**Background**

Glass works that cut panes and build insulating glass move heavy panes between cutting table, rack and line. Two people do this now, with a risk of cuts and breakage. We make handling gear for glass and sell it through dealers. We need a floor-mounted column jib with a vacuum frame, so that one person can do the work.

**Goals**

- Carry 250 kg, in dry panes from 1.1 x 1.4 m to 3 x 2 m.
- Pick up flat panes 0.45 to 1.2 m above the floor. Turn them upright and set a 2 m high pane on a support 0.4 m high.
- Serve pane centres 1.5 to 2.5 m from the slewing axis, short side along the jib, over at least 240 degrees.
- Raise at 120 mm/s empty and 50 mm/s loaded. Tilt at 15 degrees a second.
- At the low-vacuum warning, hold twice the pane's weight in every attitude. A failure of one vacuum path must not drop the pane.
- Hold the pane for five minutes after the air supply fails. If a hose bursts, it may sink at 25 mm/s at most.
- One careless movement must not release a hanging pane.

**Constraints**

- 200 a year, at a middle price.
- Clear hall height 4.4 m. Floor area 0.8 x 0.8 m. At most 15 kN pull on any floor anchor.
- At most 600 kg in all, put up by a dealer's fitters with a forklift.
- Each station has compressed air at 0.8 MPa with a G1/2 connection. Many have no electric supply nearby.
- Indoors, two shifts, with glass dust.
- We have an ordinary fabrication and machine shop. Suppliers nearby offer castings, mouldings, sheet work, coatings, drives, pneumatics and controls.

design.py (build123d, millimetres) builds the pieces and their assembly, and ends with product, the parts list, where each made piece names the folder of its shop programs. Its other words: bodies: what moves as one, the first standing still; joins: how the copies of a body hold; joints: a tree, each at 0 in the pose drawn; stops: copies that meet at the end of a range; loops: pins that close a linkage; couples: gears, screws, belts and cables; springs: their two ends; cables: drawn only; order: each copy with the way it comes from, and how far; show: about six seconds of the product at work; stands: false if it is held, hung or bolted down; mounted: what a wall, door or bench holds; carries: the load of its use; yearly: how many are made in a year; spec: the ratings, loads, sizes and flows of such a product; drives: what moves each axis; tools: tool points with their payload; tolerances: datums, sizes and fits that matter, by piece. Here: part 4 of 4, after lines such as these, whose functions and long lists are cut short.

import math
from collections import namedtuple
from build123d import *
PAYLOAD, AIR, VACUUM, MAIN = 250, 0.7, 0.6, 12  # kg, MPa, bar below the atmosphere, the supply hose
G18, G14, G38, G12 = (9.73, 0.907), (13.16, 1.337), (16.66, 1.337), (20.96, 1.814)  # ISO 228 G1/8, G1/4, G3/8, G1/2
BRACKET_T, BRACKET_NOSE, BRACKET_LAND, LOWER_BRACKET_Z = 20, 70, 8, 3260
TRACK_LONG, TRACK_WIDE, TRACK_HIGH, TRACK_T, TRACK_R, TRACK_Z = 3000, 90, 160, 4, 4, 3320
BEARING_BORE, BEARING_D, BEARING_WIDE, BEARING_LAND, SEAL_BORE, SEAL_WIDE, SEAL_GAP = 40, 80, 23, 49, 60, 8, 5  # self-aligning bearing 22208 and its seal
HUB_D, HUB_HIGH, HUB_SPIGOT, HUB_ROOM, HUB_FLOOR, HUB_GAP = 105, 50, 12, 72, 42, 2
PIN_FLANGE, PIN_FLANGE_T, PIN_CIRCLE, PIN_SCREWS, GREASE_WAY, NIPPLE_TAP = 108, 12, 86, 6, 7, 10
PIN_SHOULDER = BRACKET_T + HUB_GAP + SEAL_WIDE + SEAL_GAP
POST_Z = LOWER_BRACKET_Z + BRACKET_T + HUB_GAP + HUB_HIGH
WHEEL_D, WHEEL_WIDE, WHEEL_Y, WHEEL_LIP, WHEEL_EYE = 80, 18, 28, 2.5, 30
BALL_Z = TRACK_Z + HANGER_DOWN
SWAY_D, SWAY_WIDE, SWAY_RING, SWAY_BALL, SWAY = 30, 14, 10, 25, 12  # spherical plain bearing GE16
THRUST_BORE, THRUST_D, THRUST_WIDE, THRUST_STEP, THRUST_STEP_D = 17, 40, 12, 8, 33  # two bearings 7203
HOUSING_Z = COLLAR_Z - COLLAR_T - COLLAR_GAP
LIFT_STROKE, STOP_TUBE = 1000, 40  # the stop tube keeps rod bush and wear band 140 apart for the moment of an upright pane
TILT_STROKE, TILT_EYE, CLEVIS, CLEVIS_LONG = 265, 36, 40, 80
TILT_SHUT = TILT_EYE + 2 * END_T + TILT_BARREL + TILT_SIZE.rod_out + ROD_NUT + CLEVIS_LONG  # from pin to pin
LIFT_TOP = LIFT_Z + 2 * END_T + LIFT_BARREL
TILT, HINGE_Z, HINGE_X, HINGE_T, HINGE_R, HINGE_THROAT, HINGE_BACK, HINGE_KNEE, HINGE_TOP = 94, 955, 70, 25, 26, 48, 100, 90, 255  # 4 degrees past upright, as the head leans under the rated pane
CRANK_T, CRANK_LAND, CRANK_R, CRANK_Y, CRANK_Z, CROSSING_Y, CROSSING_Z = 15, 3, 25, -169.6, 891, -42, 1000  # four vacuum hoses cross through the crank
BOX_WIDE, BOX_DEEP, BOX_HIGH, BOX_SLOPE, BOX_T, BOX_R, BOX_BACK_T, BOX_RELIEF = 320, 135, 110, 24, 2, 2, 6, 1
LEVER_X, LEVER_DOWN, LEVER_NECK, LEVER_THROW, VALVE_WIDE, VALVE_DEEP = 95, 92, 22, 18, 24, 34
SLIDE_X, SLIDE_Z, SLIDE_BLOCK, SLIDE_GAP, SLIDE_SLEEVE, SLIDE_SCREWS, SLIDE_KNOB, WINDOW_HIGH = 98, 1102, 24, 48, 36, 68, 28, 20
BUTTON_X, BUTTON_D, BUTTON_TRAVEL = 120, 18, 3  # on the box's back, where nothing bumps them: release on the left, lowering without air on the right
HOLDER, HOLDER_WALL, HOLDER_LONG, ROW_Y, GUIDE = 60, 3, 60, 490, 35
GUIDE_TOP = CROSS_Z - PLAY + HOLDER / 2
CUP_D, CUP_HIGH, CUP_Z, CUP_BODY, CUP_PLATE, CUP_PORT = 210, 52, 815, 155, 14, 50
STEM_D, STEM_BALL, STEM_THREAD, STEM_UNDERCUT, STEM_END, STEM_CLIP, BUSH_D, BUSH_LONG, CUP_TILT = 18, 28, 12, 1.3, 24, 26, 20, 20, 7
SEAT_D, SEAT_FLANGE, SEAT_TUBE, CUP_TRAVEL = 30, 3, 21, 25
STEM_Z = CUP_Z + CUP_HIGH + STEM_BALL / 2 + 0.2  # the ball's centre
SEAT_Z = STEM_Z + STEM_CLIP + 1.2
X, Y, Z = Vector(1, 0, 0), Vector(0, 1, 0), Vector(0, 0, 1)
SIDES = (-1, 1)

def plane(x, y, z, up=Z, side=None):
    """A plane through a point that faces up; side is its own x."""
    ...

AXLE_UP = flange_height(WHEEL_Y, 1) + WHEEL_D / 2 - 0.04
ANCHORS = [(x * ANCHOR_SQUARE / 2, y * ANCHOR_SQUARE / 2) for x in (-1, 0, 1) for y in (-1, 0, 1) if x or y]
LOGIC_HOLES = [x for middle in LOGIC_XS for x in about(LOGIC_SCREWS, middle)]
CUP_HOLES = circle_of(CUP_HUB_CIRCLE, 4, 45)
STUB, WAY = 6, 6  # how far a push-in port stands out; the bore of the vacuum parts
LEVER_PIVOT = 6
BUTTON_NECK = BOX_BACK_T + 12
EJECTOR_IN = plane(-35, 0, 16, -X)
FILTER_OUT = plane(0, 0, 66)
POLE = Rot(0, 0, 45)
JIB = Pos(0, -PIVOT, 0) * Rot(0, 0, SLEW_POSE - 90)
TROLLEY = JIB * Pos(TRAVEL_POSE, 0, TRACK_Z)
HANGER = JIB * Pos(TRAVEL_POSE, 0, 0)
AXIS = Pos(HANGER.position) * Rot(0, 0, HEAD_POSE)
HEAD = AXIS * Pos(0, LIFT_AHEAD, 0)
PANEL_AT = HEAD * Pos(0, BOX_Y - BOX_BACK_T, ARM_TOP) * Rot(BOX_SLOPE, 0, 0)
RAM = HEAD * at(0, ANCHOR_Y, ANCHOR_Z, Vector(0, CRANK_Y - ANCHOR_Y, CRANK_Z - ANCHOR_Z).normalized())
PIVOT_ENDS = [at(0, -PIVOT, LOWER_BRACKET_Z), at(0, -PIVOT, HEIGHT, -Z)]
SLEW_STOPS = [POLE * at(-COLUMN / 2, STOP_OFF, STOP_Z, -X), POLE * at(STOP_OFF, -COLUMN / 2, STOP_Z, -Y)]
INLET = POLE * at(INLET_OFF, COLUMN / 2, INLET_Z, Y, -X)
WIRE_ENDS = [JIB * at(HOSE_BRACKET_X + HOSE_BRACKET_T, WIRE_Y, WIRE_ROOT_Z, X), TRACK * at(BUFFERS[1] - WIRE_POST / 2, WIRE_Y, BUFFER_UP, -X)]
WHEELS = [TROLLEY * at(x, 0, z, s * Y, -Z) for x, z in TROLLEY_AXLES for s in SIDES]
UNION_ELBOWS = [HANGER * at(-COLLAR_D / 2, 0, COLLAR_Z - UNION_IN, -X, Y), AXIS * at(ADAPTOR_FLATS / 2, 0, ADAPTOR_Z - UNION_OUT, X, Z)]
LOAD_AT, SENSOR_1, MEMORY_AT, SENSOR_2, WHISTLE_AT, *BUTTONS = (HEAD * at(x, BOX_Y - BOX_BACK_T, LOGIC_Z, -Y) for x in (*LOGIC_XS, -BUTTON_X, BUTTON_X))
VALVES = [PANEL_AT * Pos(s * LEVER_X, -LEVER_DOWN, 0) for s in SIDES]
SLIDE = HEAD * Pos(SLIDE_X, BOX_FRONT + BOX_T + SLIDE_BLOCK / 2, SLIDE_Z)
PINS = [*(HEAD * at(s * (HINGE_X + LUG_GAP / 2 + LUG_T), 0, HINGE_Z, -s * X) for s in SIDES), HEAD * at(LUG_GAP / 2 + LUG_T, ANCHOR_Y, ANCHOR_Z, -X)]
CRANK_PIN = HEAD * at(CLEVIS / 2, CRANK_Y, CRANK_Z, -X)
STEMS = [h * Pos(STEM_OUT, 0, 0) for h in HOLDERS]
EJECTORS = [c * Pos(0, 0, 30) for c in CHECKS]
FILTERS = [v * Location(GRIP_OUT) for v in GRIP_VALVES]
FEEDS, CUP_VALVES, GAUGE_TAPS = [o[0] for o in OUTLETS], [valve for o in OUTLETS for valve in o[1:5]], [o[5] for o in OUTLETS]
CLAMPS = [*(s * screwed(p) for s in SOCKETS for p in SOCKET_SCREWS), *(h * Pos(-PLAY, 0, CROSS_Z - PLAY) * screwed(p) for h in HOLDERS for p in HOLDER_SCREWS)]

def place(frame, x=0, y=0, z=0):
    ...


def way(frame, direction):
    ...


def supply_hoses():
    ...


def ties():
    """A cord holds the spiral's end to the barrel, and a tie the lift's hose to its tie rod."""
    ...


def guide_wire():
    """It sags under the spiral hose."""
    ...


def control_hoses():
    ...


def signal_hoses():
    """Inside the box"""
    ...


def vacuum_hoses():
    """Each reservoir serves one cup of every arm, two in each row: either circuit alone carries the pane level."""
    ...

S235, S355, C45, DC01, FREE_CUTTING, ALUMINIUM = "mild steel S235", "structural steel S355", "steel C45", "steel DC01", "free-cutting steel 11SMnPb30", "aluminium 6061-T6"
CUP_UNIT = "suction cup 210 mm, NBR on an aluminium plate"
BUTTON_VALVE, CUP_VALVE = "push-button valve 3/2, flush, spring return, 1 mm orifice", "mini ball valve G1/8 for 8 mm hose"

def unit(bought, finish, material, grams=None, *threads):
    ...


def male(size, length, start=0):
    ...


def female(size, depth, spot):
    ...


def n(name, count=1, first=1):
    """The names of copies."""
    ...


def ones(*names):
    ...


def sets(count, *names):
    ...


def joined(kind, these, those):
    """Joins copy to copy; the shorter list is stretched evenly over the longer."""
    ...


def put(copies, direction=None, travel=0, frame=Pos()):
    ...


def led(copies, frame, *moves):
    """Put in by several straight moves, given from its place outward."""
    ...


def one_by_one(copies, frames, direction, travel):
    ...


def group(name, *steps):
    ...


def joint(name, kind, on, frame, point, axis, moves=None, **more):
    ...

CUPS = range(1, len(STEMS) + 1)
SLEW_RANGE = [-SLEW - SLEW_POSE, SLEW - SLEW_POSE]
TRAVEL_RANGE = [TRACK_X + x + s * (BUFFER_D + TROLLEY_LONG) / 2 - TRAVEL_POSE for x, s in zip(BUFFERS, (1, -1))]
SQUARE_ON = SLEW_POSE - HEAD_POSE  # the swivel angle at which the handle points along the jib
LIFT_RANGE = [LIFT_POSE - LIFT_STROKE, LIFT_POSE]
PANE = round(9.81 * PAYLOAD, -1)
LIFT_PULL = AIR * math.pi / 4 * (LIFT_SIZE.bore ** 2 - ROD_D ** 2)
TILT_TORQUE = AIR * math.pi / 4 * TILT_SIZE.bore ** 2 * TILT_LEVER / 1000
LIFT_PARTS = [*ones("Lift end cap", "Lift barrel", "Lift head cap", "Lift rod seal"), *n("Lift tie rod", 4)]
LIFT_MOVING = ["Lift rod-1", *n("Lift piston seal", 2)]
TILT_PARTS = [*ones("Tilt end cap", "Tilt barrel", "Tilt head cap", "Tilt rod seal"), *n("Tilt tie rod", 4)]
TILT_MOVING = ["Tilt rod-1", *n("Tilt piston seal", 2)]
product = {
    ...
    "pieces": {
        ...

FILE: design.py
        "Button valve": unit(BUTTON_VALVE, "aluminium", ALUMINIUM, 55, male((LEVER_NECK, 1), BUTTON_NECK - BOX_BACK_T, -BOX_BACK_T)), "Button": unit(BUTTON_VALVE, "black plastic", "PA6", 3),
        "Vacuum check valve": unit("vacuum check valve G1/4", "nickel", "brass C360", 45, male(G14, 8), female(G14, 10, plane(0, 0, 30, -Z))),
        "Ejector": unit("vacuum ejector, 1.5 mm nozzle, -88 kPa, with silencer", "aluminium", ALUMINIUM, 110, male(G14, 8)),
        "Grip valve": unit("air-piloted vacuum valve 3/2 G1/4, open to the cups at rest", "aluminium", ALUMINIUM, 130, male(G14, 8), female(G14, 10, plane(-25, 0, 19, X))),
        "Vacuum filter": unit("in-line vacuum filter G1/4 for 8 mm hose", "light grey plastic", "PC", 30, male(G14, 8)),
        "Manifold plug": unit("hexagon plug G1/8", "nickel", "brass C360", 9, male(G18, 6)),
        "Manifold fitting": unit("push-in fitting G1/8 for 8 mm hose", "nickel", "brass C360", 13, male(G18, 6)),
        "Gauge fitting": unit("push-in fitting G1/8 for 4 mm hose", "nickel", "brass C360", 10, male(G18, 6)),
        "Cup valve": unit(CUP_VALVE, "nickel", "brass C360", 32, male(G18, 6)), "Cup valve lever": unit(CUP_VALVE, "black plastic", "PA6", 2),
        "Cup elbow": unit("push-in elbow G1/4 for 8 mm hose", "nickel", "brass C360", 25, male(G14, 8)),
        "Suction cup": unit(CUP_UNIT, "black rubber", "rubber NBR", 450),
        "Backing plate": unit(CUP_UNIT, "#2e2e30 paint", ALUMINIUM, 660, female(G14, CUP_PLATE, plane(-CUP_PORT, 0, CUP_HIGH, -Z)),
                              *[female((5, 0.8), 10, plane(x, y, CUP_HIGH, -Z)) for x, y in CUP_HOLES]),
    },
    "bodies": {
        "column": ["Base plate-1"],
        "jib": [*ones("Post", "Root plate", "Tie plate", "Root web", "Far track", "Near track", "Track stiffener", "Tie", "Hose bracket", "End cap", "Short buffer bolt", "Buffer bolt", "Buffer nut", "Wire post", "Hose coupling", "Coupling nut"),
                *sets(2, "Slew bearing outer ring", "Slew seal", "Pivot hub", "Tie packer", "Tie cheek", "Track buffer", "Buffer sleeve", "Wire terminal"),
                *sets(4, "Saddle", "Wire nut"), *n("Cap boss", 3), *n("Cap bolt", 3), *n("Cap nut", 3)],
        "trolley": [*ones("Trolley plate", "Tow arm", "Hanger bolt", "Hanger nut", "Sway bearing inner ring"), "Hose gland-3",
                    *sets(2, "Packer", "Trolley cheek", "Axle", "Roller spacer", "Guide roller", "Roller screw", "Hanger spacer"),
                    *n("Wheel bearing inner ring", 4), *n("Axle circlip", 4)],
        **{f"wheel {k}": [f"Wheel-{k}", f"Wheel bearing outer ring-{k}", f"Wheel circlip-{k}"] for k in (1, 2, 3, 4)},
        "hanger": [*ones("Sway bearing outer ring", "Hanger eye", "Swivel spindle", "Swivel spacer", "Swivel washer", "Swivel nut", "Swivel circlip", "Swivel seal", "Swivel elbow"),
                   *n("Swivel bearing inner ring", 2)],
        "rod": [*ones("Swivel housing", "Rod adaptor", "Lock screw", "Rod nut", "Lift rod"), "Swivel elbow-2", *n("Swivel bearing outer ring", 2), *n("Lift piston seal", 2)],
        "carrier": [*LIFT_PARTS, *ones("Breather", "Load-holding valve", "Lowering speed knob", "Tap restrictor", "Regulator shelf", "Regulator", "Regulator knob", "Air branch", "Branch screw", "Cylinder flange",
                                       "Seat plate", "Yoke", "Handle arm", "Anchor foot", "Arm grommet", "Box back", "Box hood", "Box floor", "Box grommet", "Handlebar", "Lift valve", "Tilt valve",
                                       "Vacuum gauge", "Gauge dial", "Gauge nut", "Slide valve", "Raise blocker", "Raising throttle", "Air receiver", "Air check valve", "Load valve", "Memory valve", "Whistle"),
                    *sets(2, "Shelf screw", "Regulator screw", "Anchor lug", "Hinge bracket", "Hinge bush", "Box rail", "Grip", "Slide valve screw", "Flange nut", "Pane guard", "Guard screw",
                          "Blocker screw", "Vacuum switch valve", "Button valve"),
                    *sets(4, "Cylinder screw", "Flange bolt", "Valve nut", "Floor screw"), *n("Signal valve screw", len(LOGIC_HOLES)), "Hinge pin-3", "Pin shim-3", "Pin circlip-3"],
        "lift lever": ["Lift lever-1"], "tilt lever": ["Tilt lever-1"], "grip sleeve": ones("Slide valve sleeve", "Slide knob"), "release button": ["Button-1"], "lowering button": ["Button-2"],
        "tilt barrel": [*TILT_PARTS, *n("Tilt holding valve", 2)],
        "tilt rod": [*TILT_MOVING, "Rod nut-2", "Rod clevis-1", "Crank pin-1", "Pin circlip-4"],
        "frame": [*ones("Crank plate", "Crank bush", "Crank grommet"),
                  *sets(2, "Beam half", "Beam cap", "Hinge pin", "Pin shim", "Pin circlip", "Vacuum check valve", "Ejector", "Grip valve", "Vacuum filter", "Manifold pad", "Manifold", "Manifold plug", "Gauge fitting",
                        "Manifold fitting", "Arm stop"),
                  *sets(4, "Port boss", "Hinge lug", "Arm socket", "Cross arm", "Manifold screw"), *sets(8, "Arm cap", "End pin", "Cup holder", "Stem guide", "Cup spring"),
                  *sets(8, "Cup valve", "Cup valve lever"), *sets(len(CLAMPS), "Clamp boss", "Clamp pad", "Clamp screw", "Clamp nut"), *n("Stem bush", 16)],  # the cup valves' levers turn a quarter to shut
        **{f"stem {k}": [f"{name}-{k}" for name in ("Cup stem", "Cup collar", "Stem circlip", "Spring seat", "Stem washer", "Stem nut")] for k in CUPS},
        **{f"cup {k}": [*(f"{name}-{k}" for name in ("Cup hub", "Backing plate", "Suction cup", "Cup elbow")), *n("Hub screw", 4, 4 * k - 3)] for k in CUPS},
    },
    "joins": [  # MAG welds, airtight on the beam; the pivot brackets are welded on one mandrel, and so are the hinge lugs; the hinge brackets are reamed in line after welding
        *joined("weld", ["Column-1"], ones("Base plate", "Lower bracket", "Top bracket")), *joined("weld", n("Gusset", 8), ["Column-1"]), *joined("weld", n("Gusset", 8), ["Base plate-1"]),
        *joined("weld", [*n("Pivot hub", 2), *n("Saddle", 4), "Root web-1"], ["Post-1"]), *joined("weld", n("Saddle", 4), ones("Root plate", "Tie plate")),
        *joined("weld", ones("Far track", "Near track"), ["Root plate-1"]), *joined("weld", ones("Near track", "Root web", "Hose bracket"), ["Far track-1"]),
        *joined("weld", ["Tie plate-1", *n("Tie packer", 2)], ["Tie-1"]), *joined("weld", n("Tie packer", 2), n("Tie cheek", 2)),
        *joined("weld", n("Tie cheek", 2), ones("Near track", "Far track")), *joined("weld", ["Track stiffener-1"], ones("Near track", "Far track")),
        *joined("weld", n("Cap boss", 3), ones("Far track", "Near track", "Far track")),
        *joined("weld", n("Packer", 2), ["Trolley plate-1"]), *joined("weld", n("Packer", 2), n("Trolley cheek", 2)),
        ["Tow arm-1", "Trolley cheek-2", "weld"], ["Hanger eye-1", "Swivel spindle-1", "weld"],
        *joined("weld", ones("Yoke", "Seat plate", "Box back", "Anchor foot"), ["Handle arm-1"]), *joined("weld", ["Seat plate-1", *n("Hinge bracket", 2)], ["Yoke-1"]),
        *joined("weld", n("Anchor lug", 2), ["Anchor foot-1"]),
        *joined("weld", [*ones("Box back", "Handlebar"), *n("Box rail", 2)], ["Box hood-1"]),
        *joined("weld", n("Beam half", 2), ["Crank plate-1"]), *joined("weld", n("Beam half", 2), n("Beam cap", 2)), *joined("weld", n("Beam half", 2), n("Hinge lug", 4)),
        *joined("weld", n("Cross arm", 4), n("Arm socket", 4)), *joined("weld", n("Cross arm", 4), n("Arm cap", 8)), *joined("weld", n("Cup holder", 8), n("Stem guide", 8)),
        *joined("weld", n("Port boss", 4), 2 * n("Beam half", 2)), *joined("weld", n("Manifold pad", 2), n("Cross arm", 2, 2)),
        *joined("weld", n("Clamp boss", 8), n("Arm socket", 4)), *joined("weld", n("Clamp boss", 16, 9), n("Cup holder", 8)),
        *joined("press", n("End pin", 8), n("Cross arm", 4)), *joined("press", n("Slew bearing outer ring", 2), n("Pivot hub", 2)),
        *joined("press", n("Slew seal", 2), n("Pivot hub", 2)),
        *joined("press", n("Track buffer", 2), n("Buffer sleeve", 2)), *joined("press", n("Axle", 2), ["Trolley plate-1"]), *joined("press", n("Axle", 2), n("Wheel bearing inner ring", 4)),
        *joined("press", n("Wheel", 4), n("Wheel bearing outer ring", 4)), ["Sway bearing outer ring-1", "Hanger eye-1", "press"],
        *joined("press", n("Swivel bearing outer ring", 2), ["Swivel housing-1"]),
        *joined("press", n("Hinge bush", 2), n("Hinge bracket", 2)), ["Crank bush-1", "Crank plate-1", "press"],
        *joined("press", n("Stem bush", 16), n("Stem guide", 8)), *joined("press", n("Grip", 2), ["Handlebar-1"]), *joined("press", n("Cup collar", 8), n("Cup stem", 8)),
        *joined("press", n("Cup valve lever", 8), n("Cup valve", 8)),
        # The seals come with the cylinders, sprung into their grooves
        *[j for name in ("Lift", "Tilt") for j in joined("press", [*n(f"{name} piston seal", 2), f"{name} rod seal-1"], ones(f"{name} rod", f"{name} rod", f"{name} head cap"))],
        *joined("snap", n("Axle circlip", 4), n("Axle", 2)), *joined("snap", n("Pin circlip", 4), [*n("Hinge pin", 3), "Crank pin-1"]), *joined("snap", n("Stem circlip", 8), n("Cup stem", 8)),
        ["Swivel circlip-1", "Swivel spindle-1", "snap"], ["Swivel seal-1", "Swivel spindle-1", "press"],
        *joined("snap", n("Wheel circlip", 4), n("Wheel", 4)), *joined("snap", ones("Arm grommet", "Box grommet", "Crank grommet"), ones("Handle arm", "Box back", "Crank plate")),
    ],
    "joints": [
        joint("slew", "hinge", "column", JIB, (0, 0, POST_Z), Z, "jib", range=SLEW_RANGE),
        joint("travel", "slide", "jib", TROLLEY, (0, 0, AXLE_UP), X, "trolley", range=TRAVEL_RANGE, after={"swivel": SQUARE_ON}),  # no latch: the frame is turned by hand to clear the column
        *[joint(f"wheel {k + 1}", "hinge", "trolley", w, (0, 0, WHEEL_Y), Z) for k, w in enumerate(WHEELS)],
        joint("sway", "ball", "trolley", HANGER, (0, 0, BALL_Z), Z, "hanger", range={k: [-SWAY, SWAY] for k in ("tilt", "lean", "turn")}, holds_by="hand"),
        joint("swivel", "hinge", "hanger", AXIS, (0, 0, HOUSING_Z - THRUST_WIDE), Z, "rod"),
        joint("lift", "slide", "rod", AXIS, (0, 0, LIFT_TOP), Z, "carrier", range=LIFT_RANGE),  # the piston could also turn in its barrel, but the swivel turns first
        joint("tilt", "hinge", "carrier", HEAD, (0, 0, HINGE_Z), X, "frame", range=[0, TILT]),
        joint("tilt barrel", "hinge", "carrier", RAM, (0, 0, 0), X),
        joint("tilt rod", "slide", "tilt barrel", RAM, (0, 0, TILT_SHUT), Z, range=[0, TILT_STROKE]),
        *[joint(f"{name.lower()} lever", "hinge", "carrier", v, (0, 0, LEVER_PIVOT), X, range=[-LEVER_THROW, LEVER_THROW], holds_by=ones(f"{name} valve", f"{name} lever"))
          for name, v in zip(("Lift", "Tilt"), VALVES)],  # a spring in the valve returns each lever to the middle
        joint("grip sleeve", "slide", "carrier", SLIDE, (0, 0, 0), X, range=[0, SLIDE_GAP - SLIDE_SLEEVE], holds_by=ones("Slide valve", "Slide valve sleeve")),
        *[joint(f"{name} button", "slide", "carrier", b, (0, 0, -BUTTON_NECK), Z, range=[0, BUTTON_TRAVEL], holds_by=[f"Button valve-{k}", f"Button-{k}"])
          for k, name, b in zip((1, 2), ("release", "lowering"), BUTTONS)],  # a spring in the valve returns each button
        *[joint(f"stem {k}", "slide", "frame", s, (0, 0, GUIDE_TOP), Z, range=[0, CUP_TRAVEL]) for k, s in zip(CUPS, STEMS)],
        *[joint(f"cup {k}", "ball", f"stem {k}", s, (0, 0, STEM_Z), Z, range=[-CUP_TILT, CUP_TILT], holds_by=[f"Cup collar-{k}", f"Cup hub-{k}"]) for k, s in zip(CUPS, STEMS)],
    ],
    "loops": [{"between": ["tilt rod", "frame"], "at": list(place(HEAD, 0, CRANK_Y, CRANK_Z)), "axis": list(way(HEAD, X))}],
    "couples": [{"follows": f"wheel {k + 1}", "drive": "travel", "ratio": round(SIDES[1 - k % 2] * 360 / math.pi / WHEEL_D, 3),
                 "between": [f"Wheel-{k + 1}", ("Near track-1", "Far track-1")[k % 2]], "friction": True} for k in range(4)],
    "stops": [
        *[{"joint": "slew", "at": end, "between": [track, buffer]} for end, track, buffer in zip(SLEW_RANGE, ones("Near track", "Far track"), n("Slew buffer", 2))],
        *[{"joint": "travel", "at": end, "between": ["Trolley plate-1", buffer]} for end, buffer in zip(TRAVEL_RANGE, n("Track buffer", 2))],
        *[{"joint": "lift", "at": end, "between": ones("Lift rod", other)} for end, other in zip(LIFT_RANGE, ("Lift head cap", "Lift end cap"))],
        *[{"joint": "tilt", "at": end, "between": ones("Tilt rod", other)} for end, other in ((0, "Tilt end cap"), (TILT, "Tilt head cap"))],
        *[{"joint": f"stem {k}", "at": end, "between": [f"{name}-{k}", f"Stem guide-{k}"]} for k in CUPS for end, name in ((0, "Stem washer"), (CUP_TRAVEL, "Spring seat"))],
    ],
    "springs": [{"copy": f"Cup spring-{k}", "from": [f"stem {k}", list(place(s, 0, 0, SEAT_Z + SEAT_FLANGE))], "to": ["frame", list(place(s, 0, 0, GUIDE_TOP - HOLDER))]} for k, s in zip(CUPS, STEMS)],
    "drives": [{"joint": "lift", "by": ones("Lift barrel", "Lift rod"), "rated": round(LIFT_PULL, -1), "peak": round(LIFT_PULL, -1), "speed": 120, "brake": True},  # the brake is the load-holding valve
               {"joint": "tilt", "by": ones("Tilt barrel", "Tilt rod"), "rated": round(TILT_TORQUE, -1), "peak": round(TILT_TORQUE, -1), "speed": 15, "brake": True}],  # with the pane upright, where most is asked, and 7% less with it flat; its brake is the two holding valves
    "tools": [{"on": "Crank plate-1", "at": list(place(HEAD, 0, 0, CUP_Z)), "payload_kg": PAYLOAD}],  # the middle of the plane of the cups' lips, which carry the pane
    # There is no electric supply. Air, 0.8 MPa and 600 Nl/min: lockable inlet, 12 mm hose up the column, spiral, the swivel's air way, spiral, regulator (0.7 MPa), branch.
    # Lowering: the lever pilots the load-holding valve open. Without air, the right button bleeds the chamber through its 1 mm orifice, about 13 mm/s.
    # The chamber's 4 mm hose to that button and the load valve starts at a restrictor in the load-holding valve: if it bursts, the head only creeps down, and the lever still raises it.
    # Tilt: branch, lever valve, two 8 mm hoses to the holding valves; each line pilots the other valve open. Both levers spring to the middle, which locks the cylinders and leaves the cups alone.
    # Vacuum, twice: branch, 6 mm hose, ejector, check valve, beam half, grip valve, filter, manifold, four cup valves and cups; 4 mm hose to a vacuum switch valve and on to the gauge.
    # Signal air, 4 mm, which outlasts the supply: branch, check valve, receiver, then memory valve, slide valve and the lift lever's pilot side.
    # Grip: the slide valve resets the memory valve, which vents the pilots of both grip valves; without air they stay open to the reservoirs.
    # Release takes two actions, and only works with the pane set down or the lift on its lower stop: slide valve, left button and load valve in series set the memory valve, which pilots the grip valves.
    # The load valve is shut while the lift's chamber holds more than 0.18 MPa (empty head 0.15, with the rated pane 0.49), so the cups let go of 20 kg at most, and the head doesn't jump.
    # Warning: while the memory valve stands at grip, either vacuum switch valve short of -60 kPa blows the whistle and shuts the raise blocker.
    "cables": [*supply_hoses(), *control_hoses(), *signal_hoses(), *vacuum_hoses(), guide_wire(), *ties()],
    "order": [
        group("column", put("Base plate-1"), put("Column-1", Z, 50), *one_by_one(n("Gusset", 8), [POLE * Rot(0, 0, 90 * (k // 2)) for k in range(8)], X + Z, 50),
              put("Lower bracket-1", -Y, 150), put("Top bracket-1", Z, 30)),
        put(n("Anchor stud", 8)), put("@column", Z, 80),
        *[led(f"Anchor {name}-{k + 1}", Pos(), 45 * Z, Vector(spot) / 2) for name in ("washer", "nut") for k, spot in enumerate(ANCHORS)],
        *one_by_one(n("Slew buffer", 2), SLEW_STOPS, Z, 30), *one_by_one([n("Slew buffer screw", 2, k) for k in (1, 3)], SLEW_STOPS, Z, 40),
        put(n("Hose gland", 2), -X, 20, POLE), put("Air inlet-1", Z, 30, INLET), put(n("Inlet screw", 2), Z, 80, INLET),
        group("track", put("Far track-1"), put("Track stiffener-1", -Y, 50, JIB), put("Near track-1", -Y, 30, JIB), put("Cap boss-1", Z, 30), put(n("Cap boss", 2, 2), -Z, 40), put("Hose bracket-1", Y, 30, JIB)),
        group("jib", put("Post-1"), put("Pivot hub-1", -Z, 30), put("Pivot hub-2", Z, 30), put(n("Saddle", 4), X, 40, JIB), put(ones("Root plate", "Tie plate"), X, 30, JIB),
              put("@track", X, 30, JIB), put("Root web-1", X + Z, 30, JIB), put("Tie-1", Y, 80, JIB),
              *[put(f"{name}-{k}", s * Y, 40, JIB) for name in ("Tie packer", "Tie cheek") for k, s in zip((1, 2), SIDES)],
              *one_by_one([[f"Slew bearing outer ring-{k}", f"Slew bearing inner ring-{k}"] for k in (1, 2)], PIVOT_ENDS, -Z, 40), *one_by_one(n("Slew seal", 2), PIVOT_ENDS, -Z, 20)),
        put("@jib", X, 200, JIB),
        *one_by_one(n("Pivot pin", 2), PIVOT_ENDS, -Z, 70),
        *one_by_one([n("Pivot screw", PIN_SCREWS, k) for k in (1, 1 + PIN_SCREWS)], PIVOT_ENDS, -Z, 40), *one_by_one(n("Grease nipple", 2), PIVOT_ENDS, -Z, 20),
        *[group(f"buffer {k}", put(f"Buffer sleeve-{k}"), put(f"Track buffer-{k}", Y, 90, JIB)) for k in (1, 2)],
        put("@buffer 1", X, TRACK_LONG, JIB), put("Short buffer bolt-1", -Y, 120, JIB), put("Buffer nut-1", Y, 30, JIB),
        *[group(f"wheel {k + 1}", put(f"Wheel-{k + 1}"), put([f"Wheel bearing outer ring-{k + 1}", f"Wheel bearing inner ring-{k + 1}"], -Z, 20, w),
                put(f"Wheel circlip-{k + 1}", -Z, 10, w)) for k, w in enumerate(WHEELS)],
        group("trolley", put("Trolley plate-1"), *[put(f"{name}-{k}", s * Y, 20, JIB) for name in ("Packer", "Trolley cheek") for k, s in zip((1, 2), SIDES)], put("Tow arm-1", Y, 20, JIB),
              put(n("Axle", 2), -Y, 60, JIB), *one_by_one([f"@wheel {k}" for k in (1, 2, 3, 4)], WHEELS, Z, 30),
              *one_by_one(n("Axle circlip", 4), WHEELS, Z, 15), put(n("Roller spacer", 2), -Z, 20),
              put(n("Guide roller", 2), -Z, 20), put(n("Roller screw", 2), -Z, 30), put("Hose gland-3", -Z, 20)),
        put("@trolley", X, 1300, JIB), put("@buffer 2", X, 90, JIB), put("Buffer bolt-1", -Y, 120, JIB), put("Wire post-1", Y, 30, JIB),
        put("End cap-1", X, 40, JIB), put(n("Cap bolt", 3), -X, 90, JIB), put(n("Cap nut", 3), X, 30, JIB),
        *[group(f"terminal {k}", put(f"Wire terminal-{k}"), put(f"Wire nut-{k}", -Z, 45, end)) for k, end in enumerate(WIRE_ENDS, 1)],
        *one_by_one(["@terminal 1", "@terminal 2"], WIRE_ENDS, Z, 50), *one_by_one(n("Wire nut", 2, 3), WIRE_ENDS, -Z, 45), put("Hose coupling-1", X, 30, JIB), put("Coupling nut-1", -X, 25, JIB),
        group("housing", put("Swivel housing-1"), put(ones("Swivel bearing outer ring", "Swivel bearing inner ring"), Z, 30), put("Swivel spacer-1", -Z, 90),
              put(["Swivel bearing outer ring-2", "Swivel bearing inner ring-2"], -Z, 80)),
        group("swivel", put("Swivel spindle-1"), put("Hanger eye-1", Z, 20), put(ones("Sway bearing outer ring", "Sway bearing inner ring"), -Y, 20, JIB),
              put("@housing", -Z, 90), *[put(f"Swivel {name}-1", -Z, 70) for name in ("washer", "nut", "circlip", "seal")], put("Rod adaptor-1", -Z, 40), put("Lock screw-1", Y, 20, AXIS),
              *one_by_one(n("Swivel elbow", 2), UNION_ELBOWS, Z, 20)),
        group("lift", put([*LIFT_PARTS, *LIFT_MOVING]), put("Cylinder flange-1", -Z, 20), put(n("Cylinder screw", 4), -Z, 40), put("Breather-1", X, 40, HEAD),
              put(ones("Load-holding valve", "Lowering speed knob"), X, 20, HEAD), put("Tap restrictor-1", -Y, 15, HEAD), put("Regulator shelf-1", Z, 40), put(n("Shelf screw", 2), Z, 30),
              put(ones("Regulator", "Regulator knob"), X, 60, HEAD), put(n("Regulator screw", 2), Z, 20), put("Air branch-1", -Y, 30, HEAD), put("Branch screw-1", X, 15, HEAD),
              put("Rod nut-1", Z, 50), put("@swivel", Z, 40)),
        group("box", put("Box hood-1"), put("Handlebar-1", X, 500, HEAD), put(n("Box rail", 2), -Z, 20)),
        group("tilt", put([*TILT_PARTS, *TILT_MOVING]), put(n("Tilt holding valve", 2), X, 20, HEAD), put("Rod nut-2", Z, 50, RAM), put("Rod clevis-1", Z, 40, RAM)),
        *[group(f"arm {k}", put(f"Cross arm-{k}"), put(f"Arm socket-{k}", Z, 20), put(f"Arm cap-{2 * k - 1}", -Y, 20, HEAD), put(f"Arm cap-{2 * k}", Y, 20, HEAD),
                *one_by_one(n("Clamp boss", 2, 2 * k - 1), CLAMPS, Z, 20), *[put(f"Manifold pad-{k - 1}", Z, 20)] * (k in (2, 3)),
                *[led(f"Clamp pad-{c}", CLAMPS[c - 1], -4 * Z, 60 * X) for c in (2 * k - 1, 2 * k)]) for k in (1, 2, 3, 4)],
        *[group(f"holder {k}", put(f"Cup holder-{k}"), put(f"Stem guide-{k}", X, 20, s), *[put(f"Clamp boss-{c}", Z, 20, CLAMPS[c - 1]) for c in (2 * k + 7, 2 * k + 8)],
                put(f"Stem bush-{2 * k - 1}", -Z, 30), put(f"Stem bush-{2 * k}", Z, 30),
                *[led(f"Clamp pad-{c}", CLAMPS[c - 1], -4 * Z, 60 * X) for c in (2 * k + 7, 2 * k + 8)]) for k, s in zip(CUPS, STEMS)],
        *[group(f"cup {k}", put([f"Backing plate-{k}", f"Suction cup-{k}"]), put(f"Cup stem-{k}", Z, 20), put(f"Cup hub-{k}", Z, 230), put(n("Hub screw", 4, 4 * k - 3), Z, 25),
                put(f"Cup elbow-{k}", Z, 20), *[put(f"{name}-{k}", Z, 200) for name in ("Cup collar", "Stem circlip", "Spring seat", "Cup spring")]) for k in CUPS],
        group("frame", put("Crank plate-1"), *[put(f"{name}-{k}", s * X, 20, HEAD) for name in ("Beam half", "Beam cap") for k, s in zip((1, 2), SIDES)],
              put(n("Port boss", 4), Y, 20, HEAD), put(n("Hinge lug", 4), -Z, 20), put(ones("Crank bush", "Crank grommet"), X, 30, HEAD),
              *[put(f"@arm {k}", s * X, 850, HEAD) for k, s in ((2, -1), (3, 1), (1, -1), (4, 1))], put(n("Arm stop", 2), Y, 20, HEAD),
              *[put(f"@holder {k}", SIDES[(k - 1) % 2] * Y, 100, HEAD) for k in CUPS], put(n("End pin", 8), Z, 60),
              *[step for name in ("Clamp screw", "Clamp nut") for step in one_by_one(n(name, len(CLAMPS)), CLAMPS, Z, 20)],
              *[put(f"@cup {k}", -Z, 100) for k in CUPS], put(n("Stem washer", 8), Z, 40), put(n("Stem nut", 8), Z, 30),
              put(n("Manifold", 2), Z, 30), put(n("Manifold screw", 4), Z, 35), put(n("Manifold plug", 2), Y, 15, HEAD),
              *one_by_one(n("Manifold fitting", 2), FEEDS, Z, 15), *one_by_one(n("Gauge fitting", 2), GAUGE_TAPS, Z, 15),
              *one_by_one([[f"Cup valve-{k}", f"Cup valve lever-{k}"] for k in CUPS], CUP_VALVES, Z, 15),
              *[put(n(name, 2), Y, 20, HEAD) for name in ("Vacuum check valve", "Ejector", "Grip valve")], *one_by_one(n("Vacuum filter", 2), FILTERS, Z, 20)),
        group("head", put("Handle arm-1"), put("Yoke-1", -Z + Y, 40, HEAD), put(n("Hinge bracket", 2), -Z + Y, 40, HEAD), put("Seat plate-1", Z, 40), put("Anchor foot-1", -Z, 20), put(n("Anchor lug", 2), -Z, 20),
              put("Box back-1", -Y, 20, HEAD), put("@box", -Y, 30, HEAD),
              put(n("Hinge bush", 2), X, 40, HEAD), put("Arm grommet-1", Z, 20), put("Box grommet-1", Y, 20, HEAD),
              *[led(ones(f"{name} valve", f"{name} lever"), HEAD, -68 * Z.rotate(Axis.X, BOX_SLOPE), -16 * Z, 16 * Y, -100 * Z) for name in ("Lift", "Tilt")], put(n("Valve nut", 2), Z, 80, PANEL_AT),
              put(ones("Vacuum gauge", "Gauge dial"), Z, 40, PANEL_AT), led("Gauge nut-1", PANEL_AT, -30 * Z, -110 * Z.rotate(Axis.X, -BOX_SLOPE)),
              led(ones("Slide valve", "Slide valve sleeve"), HEAD, 2 * Y, -50 * Z), put(n("Slide valve screw", 2), -Y, 15, HEAD), put("Slide knob-1", -Y, 15, HEAD),
              led([*ones("Load valve", "Memory valve", "Whistle"), *n("Vacuum switch valve", 2)], HEAD, -2 * Y, -60 * Z), put(n("Signal valve screw", len(LOGIC_HOLES)), Y, 15, HEAD),
              *[led([f"Button valve-{k}", f"Button-{k}"], HEAD, -20 * Y, -60 * Z) for k in (1, 2)], put(n("Valve nut", 2, 3), Y, 20, HEAD),
              put("Box floor-1", -Z, 20), put(n("Floor screw", 4), -Z, 15), *[put(f"Grip-{k}", s * X, 130, HEAD) for k, s in zip((1, 2), SIDES)],
              put(n("Pane guard", 2), Y, 20, HEAD), put(n("Guard screw", 2), -Y, 180, HEAD), put("Raise blocker-1", Y, 30, HEAD), put(n("Blocker screw", 2), Y, 30, HEAD), put("Raising throttle-1", Z, 30),
              put("Air receiver-1", Z, 30), put("Air check valve-1", Z, 15), put("@lift", Z, 40),
              *[led(n("Flange bolt", 2, k), HEAD, 40 * Z, s * 400 * X) for k, s in zip((1, 3), SIDES)], put(n("Flange nut", 2), -Z, 20),
              led("@frame", HEAD, -130 * Y, -200 * Z), *one_by_one(n("Hinge pin", 2), PINS, -Z, 70), put("@tilt", -Z, 150), put("Hinge pin-3", X, 70, HEAD), put("Crank pin-1", X, 55, HEAD),
              *one_by_one(n("Pin shim", 3), PINS, Z, 15), *one_by_one(n("Pin circlip", 4), [*PINS, CRANK_PIN], Z, 15)),
        put("@head", -Z, 80), put(n("Hanger spacer", 2), -Z, 45), put("Hanger bolt-1", -Y, 70, JIB), put("Hanger nut-1", Y, 25, JIB),
    ],
    "show": [{"move": {"lift": -300, "lift lever": LEVER_THROW}, "seconds": 1}, {"move": {"lift lever": 0, "grip sleeve": SLIDE_GAP - SLIDE_SLEEVE}, "seconds": 0.3},
             {"move": {"lift": 250, "lift lever": -LEVER_THROW}, "seconds": 1.2},
             {"move": {"lift lever": 0, "tilt": TILT, "tilt lever": -LEVER_THROW, "slew": 55, "travel": 650, "swivel": 60}, "seconds": 2.8},
             {"move": {"tilt lever": 0, "lift": 0, "lift lever": LEVER_THROW}, "seconds": 0.8}, {"move": {"lift lever": 0, "grip sleeve": 0}, "seconds": 0.3},
             {"move": {"release button": BUTTON_TRAVEL}, "seconds": 0.2}],
    "stands": False,
    "mounted": ["Base plate-1", *n("Anchor stud", 8)],
    "carries": [{"on": n("Suction cup", len(CUPS)), "newtons": PANE}],
    "tolerances": {
        "Pivot pin": {"datums": [[PIN_FLANGE / 2 - 3, 0, 0], [SEAL_BORE / 2, 0, BRACKET_T / 2]], "features": [{"at": [BEARING_BORE / 2, 0, PIN_SHOULDER + BEARING_WIDE / 2], "size": "h6", "ra": 0.8}]},
        "Pivot hub": {"datums": [[HUB_D / 2 - 3, 0, HUB_HIGH], [HUB_D / 2, 0, HUB_HIGH / 2]], "features": [{"at": [BEARING_D / 2, 0, SEAL_WIDE + SEAL_GAP + BEARING_WIDE / 2], "size": "JS7", "ra": 1.6}]},
    },
    "spec": {
        "grams": 480000,
        "mates": [["Air inlet-1", "G1/2"]],
        "work": [{"drive": "lift", "by": "fluid", "out": "lift", "travel": LIFT_STROKE, "newtons": PANE, "rated": round(LIFT_PULL, -1)},
                 {"drive": "tilt", "by": "fluid", "out": "tilt", "travel": TILT, "newtons": PANE * (HINGE_Z - CUP_Z), "rated": round(TILT_TORQUE, -1) * 1000}],
        "flows": [{"of": "air", "bar": VACUUM, "in": list(place(inlet, 0, 0, FILTER_OUT.origin.Z)), "out": list(place(outlet, 80, 0, EJECTOR_IN.origin.Z)), "bore": WAY - 1}
                  for inlet, outlet in zip(FILTERS, EJECTORS)],  # the pressure is below the atmosphere's
    },
}
